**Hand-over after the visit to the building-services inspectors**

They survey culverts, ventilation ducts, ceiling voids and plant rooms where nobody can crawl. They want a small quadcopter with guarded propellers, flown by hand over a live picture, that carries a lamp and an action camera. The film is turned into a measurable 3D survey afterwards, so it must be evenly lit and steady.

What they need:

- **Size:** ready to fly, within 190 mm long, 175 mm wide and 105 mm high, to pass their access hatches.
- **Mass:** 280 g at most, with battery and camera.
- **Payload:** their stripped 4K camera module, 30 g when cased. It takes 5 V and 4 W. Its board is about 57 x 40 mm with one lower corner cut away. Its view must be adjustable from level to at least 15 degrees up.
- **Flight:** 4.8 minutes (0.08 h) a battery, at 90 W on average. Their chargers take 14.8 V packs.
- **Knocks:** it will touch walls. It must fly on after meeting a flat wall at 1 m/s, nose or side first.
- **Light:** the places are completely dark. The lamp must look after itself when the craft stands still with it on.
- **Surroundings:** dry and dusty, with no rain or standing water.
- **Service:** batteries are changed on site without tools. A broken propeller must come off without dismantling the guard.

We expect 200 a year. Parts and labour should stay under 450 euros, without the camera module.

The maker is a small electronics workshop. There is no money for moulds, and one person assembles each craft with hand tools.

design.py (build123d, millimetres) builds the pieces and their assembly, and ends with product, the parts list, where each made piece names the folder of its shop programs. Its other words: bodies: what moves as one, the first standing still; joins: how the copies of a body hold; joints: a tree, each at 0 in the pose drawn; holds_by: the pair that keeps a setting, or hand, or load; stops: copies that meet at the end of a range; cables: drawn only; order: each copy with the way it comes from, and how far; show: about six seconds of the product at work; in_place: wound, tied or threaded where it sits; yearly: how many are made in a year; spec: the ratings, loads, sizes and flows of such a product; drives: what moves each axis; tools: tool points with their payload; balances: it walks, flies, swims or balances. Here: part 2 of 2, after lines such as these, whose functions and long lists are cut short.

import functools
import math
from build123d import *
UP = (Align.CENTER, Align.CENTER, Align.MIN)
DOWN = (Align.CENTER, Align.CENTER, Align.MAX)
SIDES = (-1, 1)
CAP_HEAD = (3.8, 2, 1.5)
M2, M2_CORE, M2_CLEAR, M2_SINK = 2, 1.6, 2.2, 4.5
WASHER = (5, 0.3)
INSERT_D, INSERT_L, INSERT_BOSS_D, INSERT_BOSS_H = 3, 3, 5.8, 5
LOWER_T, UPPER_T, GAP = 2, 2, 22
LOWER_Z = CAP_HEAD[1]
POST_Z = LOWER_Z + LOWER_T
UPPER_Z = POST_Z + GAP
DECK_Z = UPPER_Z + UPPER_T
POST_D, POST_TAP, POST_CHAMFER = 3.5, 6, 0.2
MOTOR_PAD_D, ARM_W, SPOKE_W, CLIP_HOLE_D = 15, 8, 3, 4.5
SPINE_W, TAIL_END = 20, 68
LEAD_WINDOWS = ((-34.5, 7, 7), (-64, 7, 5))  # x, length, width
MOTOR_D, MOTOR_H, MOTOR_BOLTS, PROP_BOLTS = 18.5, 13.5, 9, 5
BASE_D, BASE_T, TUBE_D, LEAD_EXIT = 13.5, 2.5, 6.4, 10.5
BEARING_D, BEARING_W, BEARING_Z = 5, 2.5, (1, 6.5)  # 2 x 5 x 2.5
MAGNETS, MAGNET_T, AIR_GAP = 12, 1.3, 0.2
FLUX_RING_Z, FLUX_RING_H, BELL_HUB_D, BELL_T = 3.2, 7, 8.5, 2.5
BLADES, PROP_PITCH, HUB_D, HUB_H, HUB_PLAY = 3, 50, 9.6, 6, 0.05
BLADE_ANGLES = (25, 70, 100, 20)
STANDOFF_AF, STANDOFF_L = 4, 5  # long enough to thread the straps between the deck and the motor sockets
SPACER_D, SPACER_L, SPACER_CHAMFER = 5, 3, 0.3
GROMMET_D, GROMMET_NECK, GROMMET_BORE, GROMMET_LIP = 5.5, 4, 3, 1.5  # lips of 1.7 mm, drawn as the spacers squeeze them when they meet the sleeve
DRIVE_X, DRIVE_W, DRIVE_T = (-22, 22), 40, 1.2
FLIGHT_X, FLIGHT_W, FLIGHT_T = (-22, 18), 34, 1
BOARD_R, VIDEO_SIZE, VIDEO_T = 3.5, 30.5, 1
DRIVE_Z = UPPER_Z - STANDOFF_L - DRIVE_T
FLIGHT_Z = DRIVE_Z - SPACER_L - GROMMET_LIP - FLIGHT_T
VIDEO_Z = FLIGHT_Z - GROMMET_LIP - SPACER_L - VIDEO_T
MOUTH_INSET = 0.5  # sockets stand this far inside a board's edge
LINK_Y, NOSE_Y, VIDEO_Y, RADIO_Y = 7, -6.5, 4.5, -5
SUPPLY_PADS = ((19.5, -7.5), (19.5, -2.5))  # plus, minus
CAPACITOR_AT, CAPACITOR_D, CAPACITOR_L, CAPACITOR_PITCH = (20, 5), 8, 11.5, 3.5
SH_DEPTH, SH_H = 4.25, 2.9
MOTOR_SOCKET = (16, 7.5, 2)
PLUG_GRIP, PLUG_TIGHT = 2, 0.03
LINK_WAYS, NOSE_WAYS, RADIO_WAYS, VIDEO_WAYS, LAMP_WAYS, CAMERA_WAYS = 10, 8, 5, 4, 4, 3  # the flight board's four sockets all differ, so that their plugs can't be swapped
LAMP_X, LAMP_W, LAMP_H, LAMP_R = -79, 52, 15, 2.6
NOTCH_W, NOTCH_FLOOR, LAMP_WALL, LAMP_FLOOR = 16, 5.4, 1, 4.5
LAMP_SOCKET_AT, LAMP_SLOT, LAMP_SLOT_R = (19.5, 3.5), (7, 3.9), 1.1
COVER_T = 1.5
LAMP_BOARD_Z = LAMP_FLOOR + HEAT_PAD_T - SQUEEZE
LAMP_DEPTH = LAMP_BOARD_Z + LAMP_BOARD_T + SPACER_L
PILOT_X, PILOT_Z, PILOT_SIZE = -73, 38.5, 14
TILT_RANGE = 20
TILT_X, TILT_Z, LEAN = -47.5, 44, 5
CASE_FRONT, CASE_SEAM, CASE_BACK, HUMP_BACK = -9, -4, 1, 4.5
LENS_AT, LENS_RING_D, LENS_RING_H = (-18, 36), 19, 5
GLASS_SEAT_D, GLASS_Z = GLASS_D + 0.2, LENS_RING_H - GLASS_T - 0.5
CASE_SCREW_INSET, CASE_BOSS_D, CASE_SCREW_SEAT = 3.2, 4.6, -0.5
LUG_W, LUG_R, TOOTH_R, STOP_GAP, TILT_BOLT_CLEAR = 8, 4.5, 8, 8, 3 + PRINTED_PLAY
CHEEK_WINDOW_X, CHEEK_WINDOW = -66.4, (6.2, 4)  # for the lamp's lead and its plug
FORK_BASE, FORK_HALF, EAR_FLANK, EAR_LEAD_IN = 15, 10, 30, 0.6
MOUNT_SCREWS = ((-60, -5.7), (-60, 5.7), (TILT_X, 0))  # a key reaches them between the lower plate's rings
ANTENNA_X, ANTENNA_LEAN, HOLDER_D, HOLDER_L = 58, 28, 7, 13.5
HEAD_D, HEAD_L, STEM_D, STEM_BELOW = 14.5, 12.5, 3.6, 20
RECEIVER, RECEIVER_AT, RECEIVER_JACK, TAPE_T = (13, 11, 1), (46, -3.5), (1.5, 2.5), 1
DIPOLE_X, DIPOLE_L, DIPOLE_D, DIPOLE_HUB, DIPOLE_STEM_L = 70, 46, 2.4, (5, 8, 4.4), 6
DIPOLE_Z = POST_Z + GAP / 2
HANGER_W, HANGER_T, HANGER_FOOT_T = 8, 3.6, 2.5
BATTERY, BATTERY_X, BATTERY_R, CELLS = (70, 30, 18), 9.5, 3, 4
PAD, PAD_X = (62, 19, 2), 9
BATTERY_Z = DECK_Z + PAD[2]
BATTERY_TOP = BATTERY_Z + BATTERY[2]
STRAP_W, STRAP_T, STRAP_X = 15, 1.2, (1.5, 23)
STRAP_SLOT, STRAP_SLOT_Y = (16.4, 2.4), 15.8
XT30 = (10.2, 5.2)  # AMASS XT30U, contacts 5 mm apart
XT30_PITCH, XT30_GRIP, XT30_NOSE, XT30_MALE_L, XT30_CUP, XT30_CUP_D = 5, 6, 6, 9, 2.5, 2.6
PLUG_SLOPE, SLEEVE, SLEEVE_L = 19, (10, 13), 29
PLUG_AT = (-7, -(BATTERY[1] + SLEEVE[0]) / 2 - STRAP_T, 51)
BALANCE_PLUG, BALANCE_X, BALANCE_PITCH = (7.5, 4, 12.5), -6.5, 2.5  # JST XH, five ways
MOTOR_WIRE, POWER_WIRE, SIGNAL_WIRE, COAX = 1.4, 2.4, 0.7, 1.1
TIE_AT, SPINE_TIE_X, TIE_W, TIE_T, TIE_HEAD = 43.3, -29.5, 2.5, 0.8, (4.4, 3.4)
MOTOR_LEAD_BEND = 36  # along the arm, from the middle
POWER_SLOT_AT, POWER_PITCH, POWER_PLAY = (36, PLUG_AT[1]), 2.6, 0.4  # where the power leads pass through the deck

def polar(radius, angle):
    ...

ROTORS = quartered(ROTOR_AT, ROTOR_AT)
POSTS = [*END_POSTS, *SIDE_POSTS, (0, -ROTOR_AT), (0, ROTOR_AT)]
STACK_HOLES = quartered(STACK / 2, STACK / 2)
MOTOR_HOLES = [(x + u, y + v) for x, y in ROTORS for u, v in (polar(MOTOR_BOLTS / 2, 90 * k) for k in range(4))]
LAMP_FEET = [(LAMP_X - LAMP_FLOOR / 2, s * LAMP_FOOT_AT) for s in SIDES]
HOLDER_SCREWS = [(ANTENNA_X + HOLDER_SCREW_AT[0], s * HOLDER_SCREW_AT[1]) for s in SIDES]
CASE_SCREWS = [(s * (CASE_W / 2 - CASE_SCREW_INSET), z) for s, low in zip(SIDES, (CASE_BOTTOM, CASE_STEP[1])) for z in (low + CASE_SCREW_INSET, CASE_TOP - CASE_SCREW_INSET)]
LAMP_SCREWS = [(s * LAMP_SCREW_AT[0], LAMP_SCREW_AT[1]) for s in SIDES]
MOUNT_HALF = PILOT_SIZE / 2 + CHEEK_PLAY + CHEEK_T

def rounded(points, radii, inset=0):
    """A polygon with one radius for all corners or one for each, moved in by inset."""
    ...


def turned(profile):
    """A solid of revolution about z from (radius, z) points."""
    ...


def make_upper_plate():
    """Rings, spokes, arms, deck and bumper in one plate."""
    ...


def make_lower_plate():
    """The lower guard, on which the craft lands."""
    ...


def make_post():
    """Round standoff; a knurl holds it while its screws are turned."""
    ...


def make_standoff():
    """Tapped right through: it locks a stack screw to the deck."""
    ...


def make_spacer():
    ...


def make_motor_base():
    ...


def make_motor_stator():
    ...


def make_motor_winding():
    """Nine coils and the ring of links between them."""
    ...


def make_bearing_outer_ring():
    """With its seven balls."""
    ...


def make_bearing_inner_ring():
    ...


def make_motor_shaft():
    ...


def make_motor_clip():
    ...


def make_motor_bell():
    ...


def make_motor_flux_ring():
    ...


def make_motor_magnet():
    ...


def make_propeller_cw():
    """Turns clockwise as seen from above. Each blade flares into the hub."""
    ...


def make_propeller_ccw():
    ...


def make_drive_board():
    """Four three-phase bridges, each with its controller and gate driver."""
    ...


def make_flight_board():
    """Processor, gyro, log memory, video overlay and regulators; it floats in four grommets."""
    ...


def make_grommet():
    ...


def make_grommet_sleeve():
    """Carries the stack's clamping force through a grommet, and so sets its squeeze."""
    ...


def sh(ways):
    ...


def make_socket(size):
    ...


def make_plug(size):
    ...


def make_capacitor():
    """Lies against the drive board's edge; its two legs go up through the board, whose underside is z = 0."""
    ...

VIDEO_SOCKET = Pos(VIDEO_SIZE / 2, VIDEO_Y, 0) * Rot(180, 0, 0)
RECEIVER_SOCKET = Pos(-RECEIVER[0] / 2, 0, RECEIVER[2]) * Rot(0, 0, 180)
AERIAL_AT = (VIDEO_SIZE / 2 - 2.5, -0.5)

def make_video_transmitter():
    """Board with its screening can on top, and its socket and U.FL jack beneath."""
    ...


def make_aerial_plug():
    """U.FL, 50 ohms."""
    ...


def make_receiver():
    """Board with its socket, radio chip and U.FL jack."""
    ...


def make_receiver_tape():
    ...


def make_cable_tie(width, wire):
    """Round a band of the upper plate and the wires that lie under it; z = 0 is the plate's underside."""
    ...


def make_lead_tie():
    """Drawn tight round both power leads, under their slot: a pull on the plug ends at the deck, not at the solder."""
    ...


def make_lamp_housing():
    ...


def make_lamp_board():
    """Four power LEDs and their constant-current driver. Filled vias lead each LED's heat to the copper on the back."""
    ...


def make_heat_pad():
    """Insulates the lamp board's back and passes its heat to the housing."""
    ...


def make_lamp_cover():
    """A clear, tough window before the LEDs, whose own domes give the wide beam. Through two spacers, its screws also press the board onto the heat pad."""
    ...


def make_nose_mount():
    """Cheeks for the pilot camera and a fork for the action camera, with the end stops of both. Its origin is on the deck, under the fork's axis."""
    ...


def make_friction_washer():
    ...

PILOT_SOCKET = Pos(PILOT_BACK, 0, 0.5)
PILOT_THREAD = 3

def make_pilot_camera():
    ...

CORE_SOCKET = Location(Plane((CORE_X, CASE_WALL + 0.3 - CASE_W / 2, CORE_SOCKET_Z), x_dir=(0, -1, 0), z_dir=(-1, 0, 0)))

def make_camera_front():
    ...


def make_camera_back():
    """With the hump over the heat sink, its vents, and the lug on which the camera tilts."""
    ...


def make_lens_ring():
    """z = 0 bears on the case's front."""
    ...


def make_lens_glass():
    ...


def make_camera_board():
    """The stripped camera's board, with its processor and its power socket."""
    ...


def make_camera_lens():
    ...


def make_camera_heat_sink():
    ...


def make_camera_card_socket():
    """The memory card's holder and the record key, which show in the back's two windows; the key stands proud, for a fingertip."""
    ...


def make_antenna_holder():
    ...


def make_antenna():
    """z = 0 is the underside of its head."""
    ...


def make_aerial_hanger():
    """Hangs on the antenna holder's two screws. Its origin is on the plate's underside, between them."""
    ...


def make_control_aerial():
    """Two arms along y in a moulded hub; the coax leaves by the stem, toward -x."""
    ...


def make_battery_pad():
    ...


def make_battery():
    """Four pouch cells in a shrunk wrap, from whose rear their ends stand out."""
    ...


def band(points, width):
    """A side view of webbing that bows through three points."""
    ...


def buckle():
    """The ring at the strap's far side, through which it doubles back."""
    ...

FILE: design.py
def make_rear_strap():
    """One turn round battery and deck; the doubled end bows over the top and its tip stands up."""
    half, edge = BATTERY[1] / 2, STRAP_SLOT_Y - STRAP_SLOT[1] / 2
    turn = ((-half, UPPER_Z), (half, UPPER_Z), (half, BATTERY_TOP), (-half, BATTERY_TOP)), (half - edge, half - edge, BATTERY_R, BATTERY_R)
    with BuildPart() as strap:
        with BuildSketch(Plane.YZ):
            add(rounded(*turn, -STRAP_T))
            add(band(((1 - half, BATTERY_TOP), (0, BATTERY_TOP + 7), (half + 0.8, BATTERY_TOP - 2.2)), STRAP_T))
            add(band(((-half - 1, BATTERY_TOP + 4), (-7, BATTERY_TOP + 8), (3, BATTERY_TOP + 7)), STRAP_T))
            add(band(((2.5, BATTERY_TOP + 7), (1.5, BATTERY_TOP + 13), (-1.5, BATTERY_TOP + 20)), STRAP_T))
            add(rounded(*turn), mode=Mode.SUBTRACT)
        extrude(amount=STRAP_W / 2, both=True)
        add(buckle())
    return strap.part


def front_turn(x):
    """The front strap's way round battery, deck, balance plug and power plug, at x from its middle."""
    half, edge, slope = BATTERY[1] / 2, STRAP_SLOT_Y - STRAP_SLOT[1] / 2, math.radians(PLUG_SLOPE)
    z, rise = PLUG_AT[2] - (STRAP_X[0] + x - PLUG_AT[0]) * math.tan(slope), SLEEVE[1] / 2 / math.cos(slope)
    out, tuck = PLUG_AT[1] - SLEEVE[0] / 2, -half - BALANCE_PLUG[1]
    return (((-half, UPPER_Z), (half, UPPER_Z), (half, BATTERY_TOP + 0.1), (PLUG_AT[1] + 2, z + rise), (out, z + rise), (out, z - rise), (tuck, z - rise - 2), (tuck, BATTERY_Z), (-half, BATTERY_Z)),
            (half - edge, half - edge, BATTERY_R, 3, 4, 4, 3, 0.3, STRAP_T + 0.2))


def make_front_strap():
    """It also holds the two plugs against the battery's side."""
    with BuildPart() as strap:
        ends = [(Plane.YZ.offset(s * STRAP_W / 2), front_turn(s * STRAP_W / 2)) for s in SIDES]
        loft([(plane * rounded(*turn, -STRAP_T)).face() for plane, turn in ends], ruled=True)
        with BuildSketch(Plane.YZ):
            add(band(((-6, BATTERY_TOP + 1), (-11, BATTERY_TOP + 6), (-13, BATTERY_TOP + 10.5)), STRAP_T))
        extrude(amount=STRAP_W / 2 - 0.2, both=True)
        loft([(plane * rounded(*turn)).face() for plane, turn in ends], ruled=True, mode=Mode.SUBTRACT)
        add(buckle())
    return strap.part


def xt30_outline(inset=0):
    """Two corners are bevelled, so that it mates one way only. As on every XT30, the bevelled side is minus and the square side plus."""
    h, w, bevel = XT30[0] / 2 - inset, XT30[1] / 2 - inset, 1.5 - inset / 2
    return Face(Wire.make_polygon([(-w, -h), (w, -h), (w, h - bevel), (w - bevel, h), (-w + bevel, h), (-w, h - bevel)]))


def xt30_contacts(x, diameter, length):
    with BuildPart(mode=Mode.PRIVATE) as contacts:
        with BuildSketch(Plane.YZ.offset(x)):
            with GridLocations(0, XT30_PITCH, 1, 2):
                Circle(diameter / 2)
        extrude(amount=length)
    return contacts.part


def make_battery_plug():
    """XT30U female; x = 0 is the face on which the pair meets."""
    with BuildPart() as plug:
        extrude(Plane.YZ * xt30_outline(), amount=-XT30_GRIP)
        with Locations(*[(-x, s * XT30[1] / 2, 0) for x in (1.5, 3, 4.5) for s in SIDES]):
            Box(0.6, 0.6, XT30[0], mode=Mode.SUBTRACT)
        extrude(Plane.YZ * xt30_outline(0.7), amount=XT30_NOSE)
        add(xt30_contacts(1, 2, XT30_NOSE), mode=Mode.SUBTRACT)
        add(xt30_contacts(-XT30_GRIP, XT30_CUP_D, -1.5))
    return plug.part


def make_power_plug():
    """XT30U male."""
    with BuildPart() as plug:
        extrude(Plane.YZ * xt30_outline(), amount=XT30_MALE_L)
        extrude(Plane.YZ * xt30_outline(0.7), amount=XT30_NOSE, mode=Mode.SUBTRACT)
        add(xt30_contacts(1.5, 2, XT30_NOSE))
        add(xt30_contacts(XT30_MALE_L, XT30_CUP_D, XT30_CUP))
    return plug.part


def make_plug_sleeve():
    """Thick-walled boot with hot-melt lining, shrunk over the power plug: it parts the two joints and grips each lead."""
    with BuildPart() as sleeve:
        for x, shrunk in ((0, 1.5), (1.5, 0), (16, 0), (17, 1.2), (18, 0), (SLEEVE_L - 3, 0), (SLEEVE_L, 2.5)):
            with BuildSketch(Plane.YZ.offset(x)):
                RectangleRounded(SLEEVE[0] - shrunk, SLEEVE[1] - shrunk, (SLEEVE[0] - shrunk) * 0.4)
        loft(ruled=True)
        extrude(Plane.YZ * xt30_outline(), amount=XT30_MALE_L, mode=Mode.SUBTRACT)
        add(xt30_contacts(XT30_MALE_L, XT30_CUP_D, XT30_CUP), mode=Mode.SUBTRACT)
        add(xt30_contacts(XT30_MALE_L, POWER_WIRE, SLEEVE_L), mode=Mode.SUBTRACT)
    return sleeve.part


def make_balance_plug():
    with BuildPart() as plug:
        Box(*BALANCE_PLUG, align=UP)
        with Locations(*[(BALANCE_PLUG[0] / 2, 0, BALANCE_PLUG[2] / 2 + BALANCE_PITCH * k) for k in range(-2, 3)]):
            Box(8, 1, 1, mode=Mode.SUBTRACT)
    return plug.part


# ---------------------------------------------------------------- standard parts

def key_socket(top, across, depth):
    with BuildPart(mode=Mode.PRIVATE) as socket:
        with BuildSketch(Plane.XY.offset(top)):
            RegularPolygon(across / 2, 6, major_radius=False)
        extrude(amount=-depth)
    return socket.part


def shank(d, length):
    return [(0, -length), (0.38 * d, -length), (d / 2, 0.12 * d - length)]


def make_cap_screw(length):
    """ISO 4762 M2."""
    d, h, key = CAP_HEAD
    with BuildPart() as screw:
        add(turned([*shank(M2, length), (M2 / 2, 0), (d / 2, 0), (d / 2, h - 0.2), (d / 2 - 0.2, h), (0, h)]))
        add(key_socket(h, key, 1.1), mode=Mode.SUBTRACT)
    return screw.part


def make_stack_screw():
    """ISO 10642 M2x22."""
    with BuildPart() as screw:
        add(turned([*shank(M2, 22), (M2 / 2, (M2 - M2_SINK) / 2), (M2_SINK / 2, 0), (0, 0)]))
        add(key_socket(0, 1.3, 0.9), mode=Mode.SUBTRACT)
    return screw.part


def make_tilt_bolt():
    """ISO 7380 M3x25."""
    with BuildPart() as screw:
        add(turned([*shank(3, 25), (1.5, 0), (2.85, 0), (2.85, 0.65), (1.3, 1.65), (0, 1.65)]))
        fillet(screw.edges().filter_by(GeomType.CIRCLE).group_by(Axis.Z)[-2], 0.8)
        add(key_socket(1.65, 2, 1), mode=Mode.SUBTRACT)
    return screw.part


def make_case_screw():
    """Thread-forming pan head screw, 1.7 x 6."""
    with BuildPart() as screw:
        add(turned([(0, -6), (0.15, -6), (0.85, -4.6), (0.85, 0), (1.6, 0), (1.6, 0.8), (1.1, 1.4), (0, 1.4)]))
        with Locations((0, 0, 1.4)), PolarLocations(0, 2, 0, 180):
            Box(1.8, 0.4, 0.8, align=DOWN, mode=Mode.SUBTRACT)
    return screw.part


def make_locknut(d, across, body, height):
    """ISO 10511."""
    with BuildPart() as nut:
        with BuildSketch():
            RegularPolygon(across / 2, 6, major_radius=False)
        extrude(amount=body)
        Cylinder(0.47 * across, height, align=UP)
        chamfer(nut.edges().group_by(Axis.Z)[-1], 0.3)
        Hole(d / 2)
    return nut.part


def make_washer():
    """ISO 7089 M2."""
    with BuildPart() as washer:
        Cylinder(WASHER[0] / 2, WASHER[1], align=UP)
        Hole(M2_CLEAR / 2)
    return washer.part


def make_insert():
    with BuildPart() as insert:
        Cylinder(INSERT_D / 2, INSERT_L, align=DOWN)
        Hole(M2 / 2)
    return insert.part


# ---------------------------------------------------------------- where things stand

FLIP = Rot(180, 0, 0)
MOTOR_AT = [Pos(x, y, UPPER_Z) * Rot(0, 0, math.degrees(math.atan2(-y, -x))) * FLIP for x, y in ROTORS]
ROTOR_PLACES = [Pos(x, y, UPPER_Z) * Rot(0, 0, angle) * FLIP for (x, y), angle in zip(ROTORS, BLADE_ANGLES)]
PROP_AT = [place * Pos(0, 0, MOTOR_H) for place in ROTOR_PLACES]
ARM_TIES = [Pos(0, 0, UPPER_Z) * Rot(0, 0, math.degrees(math.atan2(y, x))) * Pos(TIE_AT, 0, 0) for x, y in ROTORS]
LAMP_AT = Location(Plane((LAMP_X, 0, DECK_Z), x_dir=(0, -1, 0), z_dir=(-1, 0, 0)))
PILOT_AT = Pos(PILOT_X, 0, PILOT_Z)
PIVOTS = [PILOT_AT * Pos(0, s * MOUNT_HALF, 0) * Rot(-90 * s, 0, 0) for s in SIDES]
CAMERA_AT = Pos(TILT_X, 0, TILT_Z) * Rot(0, LEAN, 0)
LENS_RING_AT = CAMERA_AT * Pos(CASE_FRONT, *LENS_AT) * Rot(0, -90, 0)
ANTENNA_AT = Pos(ANTENNA_X, 0, DECK_Z) * Rot(0, ANTENNA_LEAN, 0) * Pos(0, 0, HOLDER_L)
XT30_AT = Pos(*PLUG_AT) * Rot(0, PLUG_SLOPE, 0)
RECEIVER_PLACE = Pos(*RECEIVER_AT, UPPER_Z - TAPE_T) * FLIP
AERIAL_PLUGS = [Pos(*AERIAL_AT, VIDEO_Z), RECEIVER_PLACE * Pos(*RECEIVER_JACK, RECEIVER[2]) * FLIP]


def mouth(x, y, z, facing, under=False):
    """A socket whose mouth is at x, y and faces that way, on top of a board or under it."""
    return Pos(x, y, z) * Rot(0, 0, facing) * (FLIP if under else Pos())


# The front motors plug in on top of the drive board, the rear ones under it.
MOTOR_MOUTHS = [mouth(0, math.copysign(DRIVE_W / 2 - MOUTH_INSET, y), DRIVE_Z + DRIVE_T * (x < 0), math.copysign(90, y), x > 0) for x, y in ROTORS]
LINK_MOUTHS = [mouth(DRIVE_X[0] + MOUTH_INSET, LINK_Y, DRIVE_Z + DRIVE_T, 180), mouth(FLIGHT_X[0] + MOUTH_INSET, LINK_Y, FLIGHT_Z + FLIGHT_T, 180)]
NOSE_MOUTH = mouth(FLIGHT_X[0] + MOUTH_INSET, NOSE_Y, FLIGHT_Z + FLIGHT_T, 180)
VIDEO_MOUTHS = [mouth(FLIGHT_X[1] - MOUTH_INSET, VIDEO_Y, FLIGHT_Z, 0, True), Pos(0, 0, VIDEO_Z) * VIDEO_SOCKET]
RADIO_MOUTHS = [mouth(FLIGHT_X[1] - MOUTH_INSET, RADIO_Y, FLIGHT_Z, 0, True), RECEIVER_PLACE * RECEIVER_SOCKET]
LAMP_MOUTH = LAMP_AT * Location(Plane((LAMP_SOCKET_AT[0], LAMP_SOCKET_AT[1] - SH_H / 2, LAMP_BOARD_Z - SH_DEPTH), x_dir=(0, 0, -1), z_dir=(0, 1, 0)))
PILOT_MOUTH, CAMERA_MOUTH = PILOT_AT * PILOT_SOCKET, CAMERA_AT * CORE_SOCKET
SPACER_Z = (DRIVE_Z - SPACER_L, VIDEO_Z + VIDEO_T)


# ---------------------------------------------------------------- leads

def spot(place, x=0, y=0, z=0):
    return (place * Pos(x, y, z)).position


def pin(place, ways, k):
    """Where wire k leaves the SH plug that sits in this mouth."""
    return spot(place, PLUG_GRIP, k - (ways - 1) / 2, SH_H / 2)


def lead(d, colour, *corners, to="frame"):
    """A wire along straight runs, bent at each corner to a little over three diameters."""
    points = [Vector(c) for c in corners]
    ways = [(b - a).normalized() for a, b in zip(points, points[1:])]
    through = [(points[0], ways[0])]
    for corner, before, after in zip(points[1:], ways, ways[1:]):
        reach = 3.3 * d * math.tan(math.radians(before.get_angle(after)) / 2)
        through += [(corner - before * reach, before), (corner + after * reach, after)]
    through = [["frame", list(p), list(way)] for p, way in through] + [[to, list(points[-1]), list(ways[-1])]]
    if to != "frame":
        through[-2][0] = through[-3][0] = to
    return {"d": d, "finish": f"{colour} plastic", "through": through}


def motor_leads():
    """Three phases a motor: under the arm, through its tie, and round to the socket in the drive board's side. Each forks to two contacts in the plug"""
    for (x, y), motor, socket in zip(ROTORS, MOTOR_AT, MOTOR_MOUTHS):
        sx, sy, z = math.copysign(1, x), math.copysign(1, y), spot(socket, z=MOTOR_SOCKET[2] / 2).Z
        rear = DRIVE_W / 2 - MOUTH_INSET + PLUG_GRIP
        for k in (-1, 0, 1):
            beside, drop = sx * sy * k * (MOTOR_WIRE + 0.1), MOTOR_WIRE / 2 + 0.2
            yield lead(MOTOR_WIRE, "black", spot(motor, LEAD_EXIT, beside, drop), spot(motor, math.hypot(x, y) - MOTOR_LEAD_BEND - 0.7 * k, beside, drop),
                       (-4 * sx * k, sy * (rear + 7 + 1.7 * k), z), (-4 * sx * k, sy * rear, z))


def power_leads():
    front, under = BATTERY_X - BATTERY[0] / 2, DRIVE_Z - POWER_WIRE / 2
    for s, colour, pad, y, low, top in ((-1, "red", SUPPLY_PADS[0], -8, 34.5, (-36, -19, 53.5)), (1, "black", SUPPLY_PADS[1], -3, 35.5, (-36, -14, 55.5))):
        yield lead(POWER_WIRE, colour, (front, y, low), (top[0], y, low), top, spot(XT30_AT, -XT30_GRIP - 1.5, 0, s * XT30_PITCH / 2))
        start, drop = spot(XT30_AT, XT30_MALE_L + XT30_CUP, 0, s * XT30_PITCH / 2), (POWER_SLOT_AT[0] + s * POWER_PITCH / 2, POWER_SLOT_AT[1])
        yield lead(POWER_WIRE, colour, start, (*drop, start.Z - (drop[0] - start.X) * math.tan(math.radians(PLUG_SLOPE))), (*drop, under - 2), (*pad, under))
    for k, colour in enumerate(("black", "grey", "grey", "grey", "red")):
        z, side = BATTERY_Z + BALANCE_PLUG[2] / 2 + BALANCE_PITCH * (k - 2), -(BATTERY[1] + BALANCE_PLUG[1]) / 2
        inlet = BATTERY_Z + BATTERY[2] / 2 + k - 2
        yield lead(SIGNAL_WIRE, colour, (front, -11.5, inlet), (front - 3, -11.5, inlet), (front - 3, side, inlet), (BALANCE_X - BALANCE_PLUG[0] / 2, side, z))


def signal_leads():
    ahead, behind = Vector(-3.5, 0, 0), Vector(3.5, 0, 0)
    for k, colour in enumerate(("red", "red", "black", "black", "green", "orange", "brown", "purple", "white", "blue")):
        a, b = (pin(place, LINK_WAYS, k) for place in LINK_MOUTHS)
        yield lead(SIGNAL_WIRE, colour, a, a + ahead, b + ahead, b)
    for k, colour in enumerate(("red", "black", "yellow", "white")):
        a, b = (pin(place, VIDEO_WAYS, k) for place in VIDEO_MOUTHS)
        yield lead(SIGNAL_WIRE, colour, a, a + behind, (a.X + behind.X, b.Y, b.Z), b)
        a, b = pin(RADIO_MOUTHS[0], RADIO_WAYS, k), pin(RADIO_MOUTHS[1], RADIO_WAYS, RADIO_WAYS - 1 - k)
        yield lead(SIGNAL_WIRE, colour, a, a + 2 * behind, b + 0.6 * ahead, b)


def nose_leads():
    """The action camera's pair rises through the first window. The other six wires lie flat under the spine, tied there, and rise through the second."""
    for k in range(2):
        a, b, x = pin(NOSE_MOUTH, NOSE_WAYS, k), pin(CAMERA_MOUTH, CAMERA_WAYS, k), LEAD_WINDOWS[0][0] - k
        yield lead(SIGNAL_WIRE, "black", a, (x, a.Y + 1.5, a.Z), (x, a.Y + 1.5, DECK_Z + 3), (x - 5, -14, DECK_Z + 3), (b.X - 1, b.Y - 5, DECK_Z + 8), b + Vector(0, -5, 0), b, to="action camera")
    lane, pitch = UPPER_Z - SIGNAL_WIRE / 2 - 0.1, SIGNAL_WIRE + 0.1
    for k, colour in enumerate(("red", "black", "yellow", "red", "black", "white")):
        a, beside, middle, turn = pin(NOSE_MOUTH, NOSE_WAYS, 2 + k), -4 - pitch * k, 2 - pitch * k, TILT_X - 3 - 0.3 * k
        spine = [a, (a.X - 2.5, a.Y, a.Z), (a.X - 2.5, beside, lane), (turn, beside, lane), (turn - 5.5, middle, lane)]
        if k < 3:
            b, x = pin(PILOT_MOUTH, CAMERA_WAYS, 2 - k), LEAD_WINDOWS[1][0] + 1.5
            yield lead(SIGNAL_WIRE, colour, *spine, (x, middle, lane), (x, b.Y, b.Z), b, to="pilot camera")
        else:
            b, x = pin(LAMP_MOUTH, LAMP_WAYS, 6 - k), CHEEK_WINDOW_X + k - 3
            yield lead(SIGNAL_WIRE, colour, *spine, (x, middle, lane), (x, middle, b.Z), (x, b.Y + 7, b.Z), (x - 7, b.Y, b.Z), b)


def coax_leads():
    video, radio = (spot(place, 3.5, 0, -1.3) for place in AERIAL_PLUGS)
    foot, stem = spot(ANTENNA_AT, z=-HOLDER_L - STEM_BELOW), Vector(DIPOLE_X - DIPOLE_HUB[0] / 2 - DIPOLE_STEM_L, 0, DIPOLE_Z)
    yield lead(COAX, "black", video, (foot.X - (foot.Z - video.Z) * math.tan(math.radians(ANTENNA_LEAN)), 0, video.Z), foot)
    yield lead(COAX, "black", radio, radio + Vector(4, 0, 0), stem - Vector(4.5, 0, 0), stem)


if __name__ == "__main__":
    post, standoff, spacer, grommet, grommet_sleeve = make_post(), make_standoff(), make_spacer(), make_grommet(), make_grommet_sleeve()
    insert, tie, aerial_plug = make_insert(), make_cable_tie(ARM_W, MOTOR_WIRE), make_aerial_plug()
    motor_screw, frame_screw, long_screw, cover_screw = (make_cap_screw(length) for length in (4, 5, 8, 10))
    washer, friction_washer = make_washer(), make_friction_washer()
    stack_screw, stack_nut, case_screw = make_stack_screw(), make_locknut(M2, 4, 1.6, 2.2), make_case_screw()
    base, stator, winding, bell, flux_ring = make_motor_base(), make_motor_stator(), make_motor_winding(), make_motor_bell(), make_motor_flux_ring()
    magnet, shaft, clip, outer_ring, inner_ring = make_motor_magnet(), make_motor_shaft(), make_motor_clip(), make_bearing_outer_ring(), make_bearing_inner_ring()
    propeller_cw, propeller_ccw = make_propeller_cw(), make_propeller_ccw()
    motor_socket, link_socket = make_socket(MOTOR_SOCKET), make_socket(sh(LINK_WAYS))
    motor_plug, link_plug, radio_plug, video_plug, camera_plug = (make_plug(size) for size in (MOTOR_SOCKET, sh(LINK_WAYS), sh(RADIO_WAYS), sh(VIDEO_WAYS), sh(CAMERA_WAYS)))
    assembly = Compound(children=[
        Pos(0, 0, UPPER_Z) * make_upper_plate(),  # Upper plate-1
        Pos(0, 0, LOWER_Z) * make_lower_plate(),  # Lower plate-1
        *[Pos(x, y, POST_Z) * post for x, y in POSTS],  # Post
        *[Pos(x, y, DECK_Z) * frame_screw for x, y in POSTS],  # Frame screw
        *[Pos(x, y, LOWER_Z) * FLIP * frame_screw for x, y in POSTS],  # Frame screw
        *[Pos(x, y, UPPER_Z) * FLIP * frame_screw for x, y in (*MOUNT_SCREWS, *LAMP_FEET)],  # Frame screw
        *[Pos(x, y, UPPER_Z - HANGER_FOOT_T) * FLIP * long_screw for x, y in HOLDER_SCREWS],  # Tail screw
        *[place * base for place in MOTOR_AT],  # Motor base
        *[place * stator for place in MOTOR_AT],  # Motor stator
        *[place * winding for place in MOTOR_AT],  # Motor winding
        *[place * Pos(0, 0, z) * outer_ring for place in MOTOR_AT for z in BEARING_Z],  # Bearing outer ring
        *[place * Pos(0, 0, z) * inner_ring for place in ROTOR_PLACES for z in BEARING_Z],  # Bearing inner ring
        *[place * shaft for place in ROTOR_PLACES],  # Motor shaft
        *[place * clip for place in ROTOR_PLACES],  # Motor clip
        *[place * bell for place in ROTOR_PLACES],  # Motor bell
        *[place * flux_ring for place in ROTOR_PLACES],  # Motor flux ring
        *[place * Rot(0, 0, 360 * k / MAGNETS) * magnet for place in ROTOR_PLACES for k in range(MAGNETS)],  # Motor magnet
        *[Pos(x, y, DECK_Z) * motor_screw for x, y in MOTOR_HOLES],  # Motor screw
        *[place * propeller_cw for place in PROP_AT[0::2]],  # Propeller CW
        *[place * propeller_ccw for place in PROP_AT[1::2]],  # Propeller CCW
        *[place * Pos(0, s * PROP_BOLTS / 2, HUB_H) * long_screw for place in PROP_AT for s in SIDES],  # Propeller screw
        *[place * tie for place in ARM_TIES],  # Cable tie
        Pos(SPINE_TIE_X, 0, UPPER_Z) * make_cable_tie(SPINE_W, SIGNAL_WIRE),  # Spine tie-1
        Pos(*POWER_SLOT_AT, UPPER_Z) * make_lead_tie(),  # Lead tie-1
        *[Pos(x, y, DECK_Z) * stack_screw for x, y in STACK_HOLES],  # Stack screw
        *[Pos(x, y, UPPER_Z - STANDOFF_L) * standoff for x, y in STACK_HOLES],  # Standoff
        *[Pos(x, y, z) * spacer for z in SPACER_Z for x, y in STACK_HOLES],  # Spacer
        *[Pos(x, y, FLIGHT_Z) * grommet for x, y in STACK_HOLES],  # Grommet
        *[Pos(x, y, FLIGHT_Z - GROMMET_LIP) * grommet_sleeve for x, y in STACK_HOLES],  # Grommet sleeve
        *[Pos(x, y, VIDEO_Z) * FLIP * stack_nut for x, y in STACK_HOLES],  # Stack nut
        Pos(0, 0, DRIVE_Z) * make_drive_board(),  # Drive board-1
        Pos(*CAPACITOR_AT, DRIVE_Z) * make_capacitor(),  # Capacitor-1
        Pos(0, 0, FLIGHT_Z) * make_flight_board(),  # Flight board-1
        Pos(0, 0, VIDEO_Z) * make_video_transmitter(),  # Video transmitter-1
        *[place * aerial_plug for place in AERIAL_PLUGS],  # Aerial plug
        Pos(*RECEIVER_AT, UPPER_Z - TAPE_T) * make_receiver_tape(),  # Receiver tape-1
        RECEIVER_PLACE * make_receiver(),  # Receiver-1
        Pos(HOLDER_SCREWS[0][0], 0, UPPER_Z) * make_aerial_hanger(),  # Aerial hanger-1
        Pos(DIPOLE_X, 0, DIPOLE_Z) * make_control_aerial(),  # Control aerial-1
        *[place * motor_socket for place in MOTOR_MOUTHS],  # Motor socket
        *[place * motor_plug for place in MOTOR_MOUTHS],  # Motor plug
        *[place * link_socket for place in LINK_MOUTHS],  # Socket 10 way
        *[place * link_plug for place in LINK_MOUTHS],  # Plug 10 way
        NOSE_MOUTH * make_socket(sh(NOSE_WAYS)),  # Socket 8 way-1
        NOSE_MOUTH * make_plug(sh(NOSE_WAYS)),  # Plug 8 way-1
        RADIO_MOUTHS[0] * make_socket(sh(RADIO_WAYS)),  # Socket 5 way-1
        *[place * radio_plug for place in RADIO_MOUTHS],  # Plug 5 way
        VIDEO_MOUTHS[0] * make_socket(sh(VIDEO_WAYS)),  # Socket 4 way-1
        LAMP_MOUTH * make_socket(sh(LAMP_WAYS)),  # Lamp socket-1
        *[place * video_plug for place in (*VIDEO_MOUTHS, LAMP_MOUTH)],  # Plug 4 way
        *[place * camera_plug for place in (PILOT_MOUTH, CAMERA_MOUTH)],  # Plug 3 way
        LAMP_AT * make_lamp_housing(),  # Lamp housing-1
        LAMP_AT * Pos(0, 0, LAMP_FLOOR) * make_heat_pad(),  # Heat pad-1
        LAMP_AT * Pos(0, 0, LAMP_BOARD_Z) * make_lamp_board(),  # Lamp board-1
        LAMP_AT * Pos(0, 0, LAMP_DEPTH) * make_lamp_cover(),  # Lamp cover-1
        *[LAMP_AT * Pos(x, y, LAMP_DEPTH + COVER_T) * cover_screw for x, y in LAMP_SCREWS],  # Cover screw
        *[LAMP_AT * Pos(x, y, LAMP_DEPTH - SPACER_L) * spacer for x, y in LAMP_SCREWS],  # Spacer
        Pos(TILT_X, 0, DECK_Z) * make_nose_mount(),  # Nose mount-1
        *[Pos(x, y, DECK_Z) * FLIP * insert for x, y in (*MOUNT_SCREWS, *HOLDER_SCREWS)],  # Insert
        PILOT_AT * make_pilot_camera(),  # Pilot camera-1
        *[place * washer for place in PIVOTS],  # Washer
        *[place * Pos(0, 0, WASHER[1]) * motor_screw for place in PIVOTS],  # Pivot screw
        CAMERA_AT * make_camera_front(),  # Camera front-1

        CAMERA_AT * make_camera_back(),  # Camera back-1
        CAMERA_AT * make_camera_board(),  # Camera board-1
        CAMERA_AT * make_camera_lens(),  # Camera lens-1
        CAMERA_AT * make_camera_heat_sink(),  # Camera heat sink-1
        CAMERA_AT * make_camera_card_socket(),  # Camera card socket-1
        LENS_RING_AT * make_lens_ring(),  # Lens ring-1
        LENS_RING_AT * Pos(0, 0, GLASS_Z) * make_lens_glass(),  # Lens glass-1
        *[CAMERA_AT * Pos(CASE_SCREW_SEAT, y, z) * Rot(0, 90, 0) * case_screw for y, z in CASE_SCREWS],  # Case screw
        *[CAMERA_AT * Pos(0, s * LUG_W / 2, 0) * Rot(-90 * s, 0, 0) * friction_washer for s in SIDES],  # Friction washer
        Pos(TILT_X, -FORK_HALF, TILT_Z) * Rot(90, 0, 0) * make_tilt_bolt(),  # Tilt bolt-1
        Pos(TILT_X, FORK_HALF, TILT_Z) * Rot(-90, 0, 0) * make_locknut(3, 5.5, 2.4, 4),  # Tilt nut-1
        Pos(ANTENNA_X, 0, DECK_Z) * make_antenna_holder(),  # Antenna holder-1
        ANTENNA_AT * make_antenna(),  # Antenna-1
        Pos(PAD_X, 0, DECK_Z) * make_battery_pad(),  # Battery pad-1
        Pos(BATTERY_X, 0, BATTERY_Z) * make_battery(),  # Battery-1
        Pos(STRAP_X[0], 0, 0) * make_front_strap(),  # Front strap-1
        Pos(STRAP_X[1], 0, 0) * make_rear_strap(),  # Rear strap-1
        XT30_AT * make_battery_plug(),  # Battery plug-1
        XT30_AT * make_power_plug(),  # Power plug-1
        XT30_AT * make_plug_sleeve(),  # Plug sleeve-1
        Pos(BALANCE_X, -(BATTERY[1] + BALANCE_PLUG[1]) / 2, BATTERY_Z) * make_balance_plug(),  # Balance plug-1
    ])


def copies(name, first, last=None):
    return [f"{name}-{k}" for k in range(first, (last or first) + 1)]


def turning(k):
    """The parts of motor k that turn."""
    return [f"Motor {part}-{k}" for part in ("bell", "shaft", "clip", "flux ring")] + copies("Bearing inner ring", 2 * k - 1, 2 * k) + copies("Motor magnet", MAGNETS * (k - 1) + 1, MAGNETS * k)


def standing(k):
    return [f"Motor {part}-{k}" for part in ("base", "stator", "winding")] + copies("Bearing outer ring", 2 * k - 1, 2 * k)


def put(names, way=None, travel=30):
    names = [names] if isinstance(names, str) else names
    return {"put": names, "from": list(way), "travel": travel} if way else {"put": names}


def tapped(start, end):
    return {"male": False, "d": M2, "pitch": 0.4, "from": list(start), "to": list(end)}


def made(folder, material, finish):
    return {"folder": folder, "material": material, "finish": finish}


def bought(name, material, finish, grams, **more):
    return {"bought": name, "material": material, "finish": finish, "grams": grams, **more}


def facing(place):
    return spot(place, 1) - spot(place)


ABOVE, BELOW, AHEAD, AFT, LEFT, RIGHT = (0, 0, 1), (0, 0, -1), (-1, 0, 0), (1, 0, 0), (0, -1, 0), (0, 1, 0)
CAMERA_AFT = facing(CAMERA_AT)
CORNERS = ("front left", "front right", "rear right", "rear left")
PROPELLERS = ("Propeller CW-1", "Propeller CCW-1", "Propeller CW-2", "Propeller CCW-2")
MOTOR = "brushless outrunner motor 1404, 4000 rpm/V, 14.8 V, 5 A rated, 10 A peak"
CAMERA = "stripped 4K action camera module, 5 V 4 W"
CAMERA_CORE = ["Camera board-1", "Camera lens-1", "Camera heat sink-1", "Camera card socket-1"]

product = {
    "name": "Indoor inspection quadcopter",
    "yearly": 200,
    "balances": True,
    "pieces": {
        "Upper plate": made("upper_plate", "FR4", "#1d1e20 plastic"),
        "Lower plate": made("lower_plate", "FR4", "#1d1e20 plastic"),
        "Drive board": made("drive_board", "FR4", "#1c3f94 plastic"),
        "Flight board": made("flight_board", "FR4", "#1c3f94 plastic"),
        "Lamp housing": made("lamp_housing", "aluminium 6061-T6", "black anodised"),
        "Lamp board": made("lamp_board", "FR4", "white plastic"),
        "Heat pad": made("heat_pad", "silicone", "grey plastic"),
        "Lamp cover": made("lamp_cover", "PC", "clear"),
        "Nose mount": made("nose_mount", "PETG", "black plastic"),
        "Antenna holder": made("antenna_holder", "PETG", "black plastic"),
        "Aerial hanger": made("aerial_hanger", "PETG", "black plastic"),
        "Camera front": made("camera_front", "PETG", "#26282a plastic"),
        "Camera back": made("camera_back", "PETG", "#26282a plastic"),
        "Lens ring": made("lens_ring", "aluminium 6061-T6", "black anodised"),
        "Battery pad": made("battery_pad", "rubber EPDM", "black rubber"),
        "Post": bought("round knurled standoff M2 x 22, 3.5 across, tapped at both ends", "aluminium 6061-T6", "black anodised", 0.46, threads=[tapped((0, 0, 0), (0, 0, POST_TAP)), tapped((0, 0, GAP), (0, 0, GAP - POST_TAP))]),
        "Standoff": bought("hexagon standoff M2 x 5, 4 across flats, tapped through", "aluminium 6061-T6", "black anodised", 0.15, threads=[tapped((0, 0, 0), (0, 0, STANDOFF_L))]),
        "Spacer": bought("nylon spacer 2.2 x 5 x 3", "PA6", "black plastic", 0.05),
        "Grommet sleeve": bought("brass spacer sleeve 2.2 x 3 x 4", "brass C360", "brass", 0.11),
        "Propeller CW": bought("three-blade propeller 2.5 x 2 inch, T-mount, clockwise", "PC", "#6c7078 plastic", 1),
        "Propeller CCW": bought("three-blade propeller 2.5 x 2 inch, T-mount, anticlockwise", "PC", "#6c7078 plastic", 1),
        "Motor base": bought(MOTOR, "aluminium 6061-T6", "black anodised", 1.1, threads=[tapped((*polar(MOTOR_BOLTS / 2, a), 0), (*polar(MOTOR_BOLTS / 2, a), BASE_T)) for a in range(45, 360, 90)]),
        "Motor stator": bought(MOTOR, "electrical steel M270-35A", "steel", 1.8),
        "Motor winding": bought(MOTOR, "copper", "copper", 1.2),
        "Bearing outer ring": bought(MOTOR, "bearing steel 100Cr6", "steel", 0.14),
        "Bearing inner ring": bought(MOTOR, "bearing steel 100Cr6", "steel", 0.06),
        "Motor shaft": bought(MOTOR, "stainless steel 420", "steel", 0.35),
        "Motor clip": bought(MOTOR, "spring steel", "blackened steel", 0.02),
        "Motor bell": bought(MOTOR, "aluminium 7075-T6", "black anodised", 0.9, threads=[tapped((0, s * PROP_BOLTS / 2, MOTOR_H), (0, s * PROP_BOLTS / 2, MOTOR_H - BELL_T)) for s in SIDES]),
        "Motor flux ring": bought(MOTOR, "steel DC01", "blackened steel", 1.8),
        "Motor magnet": bought(MOTOR, "neodymium", "nickel", 0.12),
        "Capacitor": bought("low-ESR electrolytic capacitor 330 uF 25 V, 8 x 11.5", "aluminium", "black plastic", 1),
        "Video transmitter": bought("5.8 GHz video transmitter module 7 to 26 V 2 W, holes 25.5", "FR4", "#1c3f94 plastic", 3.5),
        "Aerial plug": bought("U.FL plug of the antenna's lead", "brass", "gold", 0.1),
        "Antenna": bought("5.8 GHz circularly polarised antenna", "ABS", "#2b2b2d plastic", 2.5),
        "Receiver": bought("2.4 GHz control receiver module 5 V 0.3 W, with U.FL jack", "FR4", "green plastic", 0.6),
        "Control aerial": bought("2.4 GHz T dipole antenna, 46 wide", "PVC", "black plastic", 0.6),
        "Receiver tape": bought("double-sided foam tape 1 mm", "foam", "grey plastic", 0.1),
        "Grommet": bought("M3 damping grommet for a 4 mm hole", "silicone", "blue plastic", 0.07),
        "Motor socket": bought("Molex Pico-Lock 2.0 socket, 6 ways, two a phase, 10 A", "PA6", "black plastic", 0.3),
        "Motor plug": bought("Molex Pico-Lock 2.0 plug, 6 ways, two a phase, 10 A", "PA6", "black plastic", 0.2),
        **{f"Socket {n} way": bought(f"JST SH socket, {n} ways", "PA6", "#e6e0cc plastic", 0.02 * n) for n in (LINK_WAYS, NOSE_WAYS, RADIO_WAYS, VIDEO_WAYS)},
        "Lamp socket": bought("JST SH socket, 4 ways, top entry", "PA6", "#e6e0cc plastic", 0.08),
        **{f"Plug {n} way": bought(f"JST SH plug, {n} ways", "PA6", "white plastic", 0.01 * n) for n in (LINK_WAYS, NOSE_WAYS, RADIO_WAYS, VIDEO_WAYS, CAMERA_WAYS)},
        **{name: bought("cable tie 2.5 mm", "PA6", "black plastic", 0.12, flexible=True) for name in ("Cable tie", "Spine tie", "Lead tie")},
        "Pilot camera": bought("nano FPV camera 14 mm, 5 V 0.6 W", "ABS", "black plastic", 3.5, threads=[tapped((0, s * PILOT_SIZE / 2, 0), (0, s * (PILOT_SIZE / 2 - PILOT_THREAD), 0)) for s in SIDES]),
        "Camera board": bought(CAMERA, "FR4", "#16301f plastic", 7),
        "Camera lens": bought(CAMERA, "glass", "black plastic", 4.5),
        "Camera heat sink": bought(CAMERA, "aluminium 6063-T6", "aluminium", 1.8),
        "Camera card socket": bought(CAMERA, "PA6", "#b49a68 plastic", 1),
        "Lens glass": bought("coated glass window 16 x 1", "glass", "clear", 0.5),
        "Battery": bought("lithium-polymer battery 4S 14.8 V 650 mAh 75C, with balance lead", "lithium polymer", "#6a6470 plastic", 68),
        "Battery plug": bought("XT30U plug, female, 15 A continuous, 30 A burst", "PA6", "#e8b410 plastic", 1),
        "Power plug": bought("XT30U plug, male, 15 A continuous, 30 A burst", "PA6", "#e8b410 plastic", 0.8),
        "Friction washer": bought("self-adhesive EPDM washer 3.2 x 9 x 1", "rubber EPDM", "black rubber", 0.06),
        "Plug sleeve": bought("heat-shrink boot, adhesive-lined", "rubber", "#303032 rubber", 1.5),
        "Balance plug": bought("JST XH plug, 5 ways", "PA6", "white plastic", 0.3),
        "Front strap": bought("hook-and-loop battery strap 15 x 200, with buckle", "fabric", "#232325 fabric", 1.8),
        "Rear strap": bought("hook-and-loop battery strap 15 x 220, with buckle", "fabric", "#232325 fabric", 2),
        "Frame screw": {"bought": "ISO4762 M2x5 with locking patch", "finish": "blackened steel"},
        "Tail screw": {"bought": "ISO4762 M2x8 with locking patch", "finish": "blackened steel"},
        "Pivot screw": {"bought": "ISO4762 M2x4 with locking patch", "finish": "blackened steel"},  # in the camera's brass threads, with which they turn
        "Washer": {"bought": "ISO7089 M2", "finish": "blackened steel"},
        "Motor screw": {"bought": "ISO4762 M2x4 with locking patch", "finish": "blackened steel"},
        "Propeller screw": {"bought": "ISO4762 M2x8 with locking patch", "finish": "blackened steel"},
        "Cover screw": {"bought": "ISO4762 M2x10 with locking patch", "finish": "blackened steel"},
        "Stack screw": {"bought": "ISO10642 M2x22", "finish": "blackened steel"},
        "Stack nut": {"bought": "ISO10511 M2"},
        "Tilt bolt": {"bought": "ISO7380 M3x25", "finish": "blackened steel"},
        "Tilt nut": {"bought": "ISO10511 M3"},
        "Case screw": {"bought": "TAPPING 1.7x6", "finish": "blackened steel"},
        "Insert": {"bought": "INSERT M2x3"},
    },
    "bodies": {
        "frame": ["Upper plate-1"],
        **{f"{corner} rotor": [*turning(k), propeller, *copies("Propeller screw", 2 * k - 1, 2 * k)] for k, (corner, propeller) in enumerate(zip(CORNERS, PROPELLERS), 1)},
        "pilot camera": ["Pilot camera-1", "Plug 3 way-1", *copies("Pivot screw", 1, 2)],
        "action camera": ["Camera back-1", "Camera front-1", *CAMERA_CORE, "Lens ring-1", "Lens glass-1", "Plug 3 way-2", *copies("Case screw", 1, 4), *copies("Friction washer", 1, 2)],
    },
    "joins": [
        # the knurled inserts are melted in with a hot tip
        *[[insert, "Nose mount-1", "press"] for insert in copies("Insert", 1, 3)],
        *[[insert, "Antenna holder-1", "press"] for insert in copies("Insert", 4, 5)],
        *[[part, "Drive board-1", "solder"] for part in (*copies("Motor socket", 1, 4), "Socket 10 way-1", "Capacitor-1")],  # a bead of silicone also bonds the capacitor's can to the board's edge
        *[[socket, "Flight board-1", "solder"] for socket in ("Socket 10 way-2", "Socket 8 way-1", "Socket 5 way-1", "Socket 4 way-1")], ["Lamp socket-1", "Lamp board-1", "solder"],
        # plugs hold by their latches and spring contacts, and pull out by hand
        *[[f"Motor plug-{k}", f"Motor socket-{k}", "press"] for k in range(1, 5)],
        *[[f"Plug {n} way-{k}", f"Socket {n} way-{k}", "press"] for n, k in ((LINK_WAYS, 1), (LINK_WAYS, 2), (NOSE_WAYS, 1), (RADIO_WAYS, 1), (VIDEO_WAYS, 1))],
        ["Plug 4 way-2", "Video transmitter-1", "press"], ["Aerial plug-1", "Video transmitter-1", "press"],
        ["Plug 5 way-2", "Receiver-1", "press"], ["Aerial plug-2", "Receiver-1", "press"], ["Plug 4 way-3", "Lamp socket-1", "press"],
        ["Plug 3 way-1", "Pilot camera-1", "press"], ["Plug 3 way-2", "Camera board-1", "press"], ["Battery plug-1", "Power plug-1", "press"],
        ["Receiver tape-1", "Upper plate-1", "glue"], ["Receiver-1", "Receiver tape-1", "glue"], ["Control aerial-1", "Aerial hanger-1", "glue"],
        ["Lens ring-1", "Camera front-1", "glue"], ["Lens glass-1", "Lens ring-1", "glue"],
        *[[washer, "Camera back-1", "glue"] for washer in copies("Friction washer", 1, 2)],
        ["Antenna-1", "Antenna holder-1", "glue"], ["Battery pad-1", "Upper plate-1", "glue"],
        *[[tie, "Upper plate-1", "tie"] for tie in (*copies("Cable tie", 1, 4), "Spine tie-1")],
        # the straps are drawn tight through their buckles and close by hook and loop
        *[[strap, held, "tie"] for strap in ("Front strap-1", "Rear strap-1") for held in ("Upper plate-1", "Battery-1")],
        ["Front strap-1", "Plug sleeve-1", "tie"], ["Front strap-1", "Balance plug-1", "tie"],
        ["Plug sleeve-1", "Power plug-1", "crimp"],  # shrunk on with hot air
    ],
    "joints": [
        *[{"name": corner, "type": "hinge", "on": "frame", "moves": f"{corner} rotor", "at": [x, y, UPPER_Z - MOTOR_H / 2], "axis": ABOVE} for corner, (x, y) in zip(CORNERS, ROTORS)],
        {"name": "action camera tilt", "type": "hinge", "on": "frame", "moves": "action camera", "at": [TILT_X, 0, TILT_Z], "axis": RIGHT, "range": [-LEAN, TILT_RANGE - LEAN], "holds_by": ["Friction washer-1", "Nose mount-1"]},
        {"name": "pilot camera tilt", "type": "hinge", "on": "frame", "moves": "pilot camera", "at": [PILOT_X, 0, PILOT_Z], "axis": RIGHT, "range": [0, TILT_RANGE], "holds_by": ["Pilot camera-1", "Nose mount-1"]},
    ],
    "stops": [
        *[{"joint": "action camera tilt", "at": at, "between": ["Camera back-1", "Nose mount-1"]} for at in (-LEAN, TILT_RANGE - LEAN)],
        *[{"joint": "pilot camera tilt", "at": at, "between": ["Pilot camera-1", "Nose mount-1"]} for at in (0, TILT_RANGE)],
    ],
    # 4000 rpm/V is 2.4 mN m an ampere: 5 A rated, 10 A peak; 45,000 rpm under load
    "drives": [{"joint": corner, "by": [f"Motor stator-{k}", f"Motor bell-{k}"], "rated": 0.012, "peak": 0.024, "speed": 270000, "brake": False} for k, corner in enumerate(CORNERS, 1)],
    "tools": [{"on": "Nose mount-1", "at": [TILT_X, 0, TILT_Z], "payload_kg": 0.03}],
    # Rails
    #   VBAT  14.8 V from the battery by XT30 and 18 AWG to the drive board, then shunt and planes; like all flight packs' leads, it has no fuse that could stop the motors
    #         5 A in hover; 30 A at full throttle, where each propeller takes 18 mN m, 7.3 A; a motor draws its 10 A only for the hundredths of a second in which it speeds up
    #   LINK  VBAT behind a 2 A fuse on the drive board, over two contacts and wires of 1 A each way: 1.1 A in all
    #         on the flight board the lamp (0.45 A) branches off behind a 0.75 A fuse and the video transmitter (0.15 A) behind 0.5 A, so that a short in either leaves the processor running
    #   5 V   2 A step-down on the flight board: action camera 0.8 A, pilot camera 0.12 A
    #   4.6 V by a diode from 5 V, or by another from USB on the bench: receiver and 3.3 V regulator, 0.2 A; USB feeds nothing else
    #   3.3 V 0.6 A on the flight board: processor, gyro, memory, video overlay; 0.15 A on the drive board: the four motor controllers
    # Loads and inputs
    #   four motors: a bridge of six 30 V MOSFETs each, 10 A peak, by three leads and a plug; commutated by back-EMF, braked electrically
    #   flight board: ten-way lead from the drive board (LINK twice, ground twice, current, telemetry, four motor signals)
    #   action camera (5 V, ground), pilot camera (5 V, ground, video), lamp (fused LINK, ground, dimming): the eight-way nose lead, with a plug at each of the three
    #   video transmitter (fused LINK, ground, video, control): a four-way lead, and coax to the antenna
    #   receiver (4.6 V, ground, two serial lines): a lead with five-way plugs, and coax to the control aerial
    # The pack has no cut-off of its own, as flight packs don't: the flight board measures volts and amperes, limits the current, and warns the pilot at 3.5 V a cell
    # It is charged off the craft, through its balance plug
    # Motors and lamp are cooled by the rotors' air; in still air a thermistor on the lamp board turns the lamp down
    # Stop: the pilot's arming switch, or loss of signal, ends all four motor signals; the XT30 isolates the battery
    "cables": [*motor_leads(), *power_leads(), *signal_leads(), *nose_leads(), *coax_leads()],
    "order": [
        put("Upper plate-1"),
        *[put(standing(k) + turning(k), BELOW) for k in range(1, 5)],
        put(copies("Motor screw", 1, 16), ABOVE, 10),
        {"group": "nose", "steps": [put("Nose mount-1"), put(copies("Insert", 1, 3), BELOW, 6)]},
        put("@nose", ABOVE),
        {"group": "tail", "steps": [put("Antenna holder-1"), put(copies("Insert", 4, 5), BELOW, 6)]},
        put("@tail", ABOVE),
        {"group": "aerial", "steps": [put("Aerial hanger-1"), put("Control aerial-1", AFT, 10)]},
        put("@aerial", BELOW),
        put(copies("Tail screw", 1, 2), BELOW, 10),
        {"group": "light", "steps": [put("Lamp board-1"), put("Lamp socket-1", AFT, 6)]},
        {"group": "lamp", "steps": [put("Lamp housing-1"), *[put(part, AHEAD, 12) for part in ("Heat pad-1", "@light", copies("Spacer", 9, 10), "Lamp cover-1", copies("Cover screw", 1, 2))]]},
        put("@lamp", ABOVE),
        put(copies("Frame screw", 21, 25), BELOW, 10),
        put("Plug 4 way-3", AFT, 5),
        # the standoffs lock the four screws to the deck; the nuts then draw boards, spacers and sleeves solid against them
        put(copies("Stack screw", 1, 4), ABOVE),
        put(copies("Standoff", 1, 4), BELOW),
        {"group": "drive", "steps": [put("Drive board-1"), put([*copies("Motor socket", 1, 2), "Socket 10 way-1"], ABOVE, 6), put([*copies("Motor socket", 3, 4), "Capacitor-1"], BELOW, 10)]},
        put("@drive", BELOW),
        *[put(f"Motor plug-{k}", facing(place), 8) for k, place in enumerate(MOTOR_MOUTHS, 1)],
        {"put": [*copies("Cable tie", 1, 4), "Lead tie-1"], "in_place": "tied"},
        put(copies("Spacer", 1, 4), BELOW),
        {"group": "flight", "steps": [
            put("Flight board-1"), put(["Socket 10 way-2", "Socket 8 way-1"], ABOVE, 6), put(["Socket 5 way-1", "Socket 4 way-1"], BELOW, 6),
            put(copies("Grommet", 1, 4), ABOVE, 8), put(copies("Grommet sleeve", 1, 4), ABOVE, 8)]},
        put("@flight", BELOW),
        put([*copies("Plug 10 way", 1, 2), "Plug 8 way-1"], AHEAD, 5),
        {"put": ["Spine tie-1"], "in_place": "tied"},
        put(copies("Spacer", 5, 8), BELOW),
        put("Video transmitter-1", BELOW),
        put(copies("Stack nut", 1, 4), BELOW, 8),
        put([*copies("Plug 4 way", 1, 2), "Plug 5 way-1"], AFT, 5),
        {"group": "radio", "steps": [put("Receiver-1"), put("Plug 5 way-2", AHEAD, 5), put("Receiver tape-1", ABOVE, 5)]},
        put("@radio", BELOW),
        put("Antenna-1", spot(ANTENNA_AT, z=1) - spot(ANTENNA_AT), 40),
        put(copies("Aerial plug", 1, 2), BELOW, 5),
        # every plug under the deck is in before the guard goes on, and no lead is fast to the guard
        put(copies("Post", 1, 10), BELOW),
        put(copies("Frame screw", 1, 10), ABOVE, 10),
        put("Lower plate-1", BELOW),
        put(copies("Frame screw", 11, 20), BELOW, 10),
        {"group": "pilot", "steps": [put("Pilot camera-1"), put("Plug 3 way-1", facing(PILOT_MOUTH), 4)]},
        put("@pilot", ABOVE),
        *[put(f"{part}-{k}", side, 10) for k, side in enumerate((LEFT, RIGHT), 1) for part in ("Washer", "Pivot screw")],
        {"group": "camera", "steps": [
            put("Camera front-1"), put("Lens ring-1", -CAMERA_AFT, 6), put("Lens glass-1", -CAMERA_AFT, 6),
            put(CAMERA_CORE, CAMERA_AFT, 20), put("Camera back-1", CAMERA_AFT, 15), put(copies("Case screw", 1, 4), CAMERA_AFT, 10),
            put("Friction washer-1", LEFT, 5), put("Friction washer-2", RIGHT, 5)]},
        put("@camera", ABOVE),
        put("Tilt bolt-1", LEFT, 30), put("Tilt nut-1", RIGHT, 8),
        put("Plug 3 way-2", LEFT, 6),
        # the propellers go on through the guard, once the motors have been tried without them
        put(list(PROPELLERS), BELOW, 20),
        put(copies("Propeller screw", 1, 8), BELOW, 10),
        # the straps cross 3 mm of room under the deck, led by tweezers through its two middle windows, and are closed over the battery
        put("Battery pad-1", ABOVE), put("Battery-1", ABOVE), put("Balance plug-1", LEFT, 10),
        {"put": ["Rear strap-1"], "in_place": "threaded"},
        {"group": "plug", "steps": [put("Power plug-1"), put("Plug sleeve-1", facing(XT30_AT), 25), put("Battery plug-1", -facing(XT30_AT), 10)]},
        put("@plug", LEFT, 15),
        {"put": ["Front strap-1"], "in_place": "threaded"},
    ],
    "show": [
        {"move": {"action camera tilt": TILT_RANGE - LEAN, "pilot camera tilt": TILT_RANGE}, "seconds": 1},
        {"move": {"action camera tilt": 0, "pilot camera tilt": 5}, "seconds": 0.8},
        {"light": True, "seconds": 0.4},
        {"move": {corner: turn * 360 for corner, turn in zip(CORNERS, SIDES * 2)}, "seconds": 1, "steady": True},
        {"move": {corner: turn * 3600 for corner, turn in zip(CORNERS, SIDES * 2)}, "seconds": 3, "steady": True},
    ],
    "spec": {"grams": 225, "volts": 14.8, "watts": 90, "run_hours": 0.08, "size": [171, 155, 93]},
}
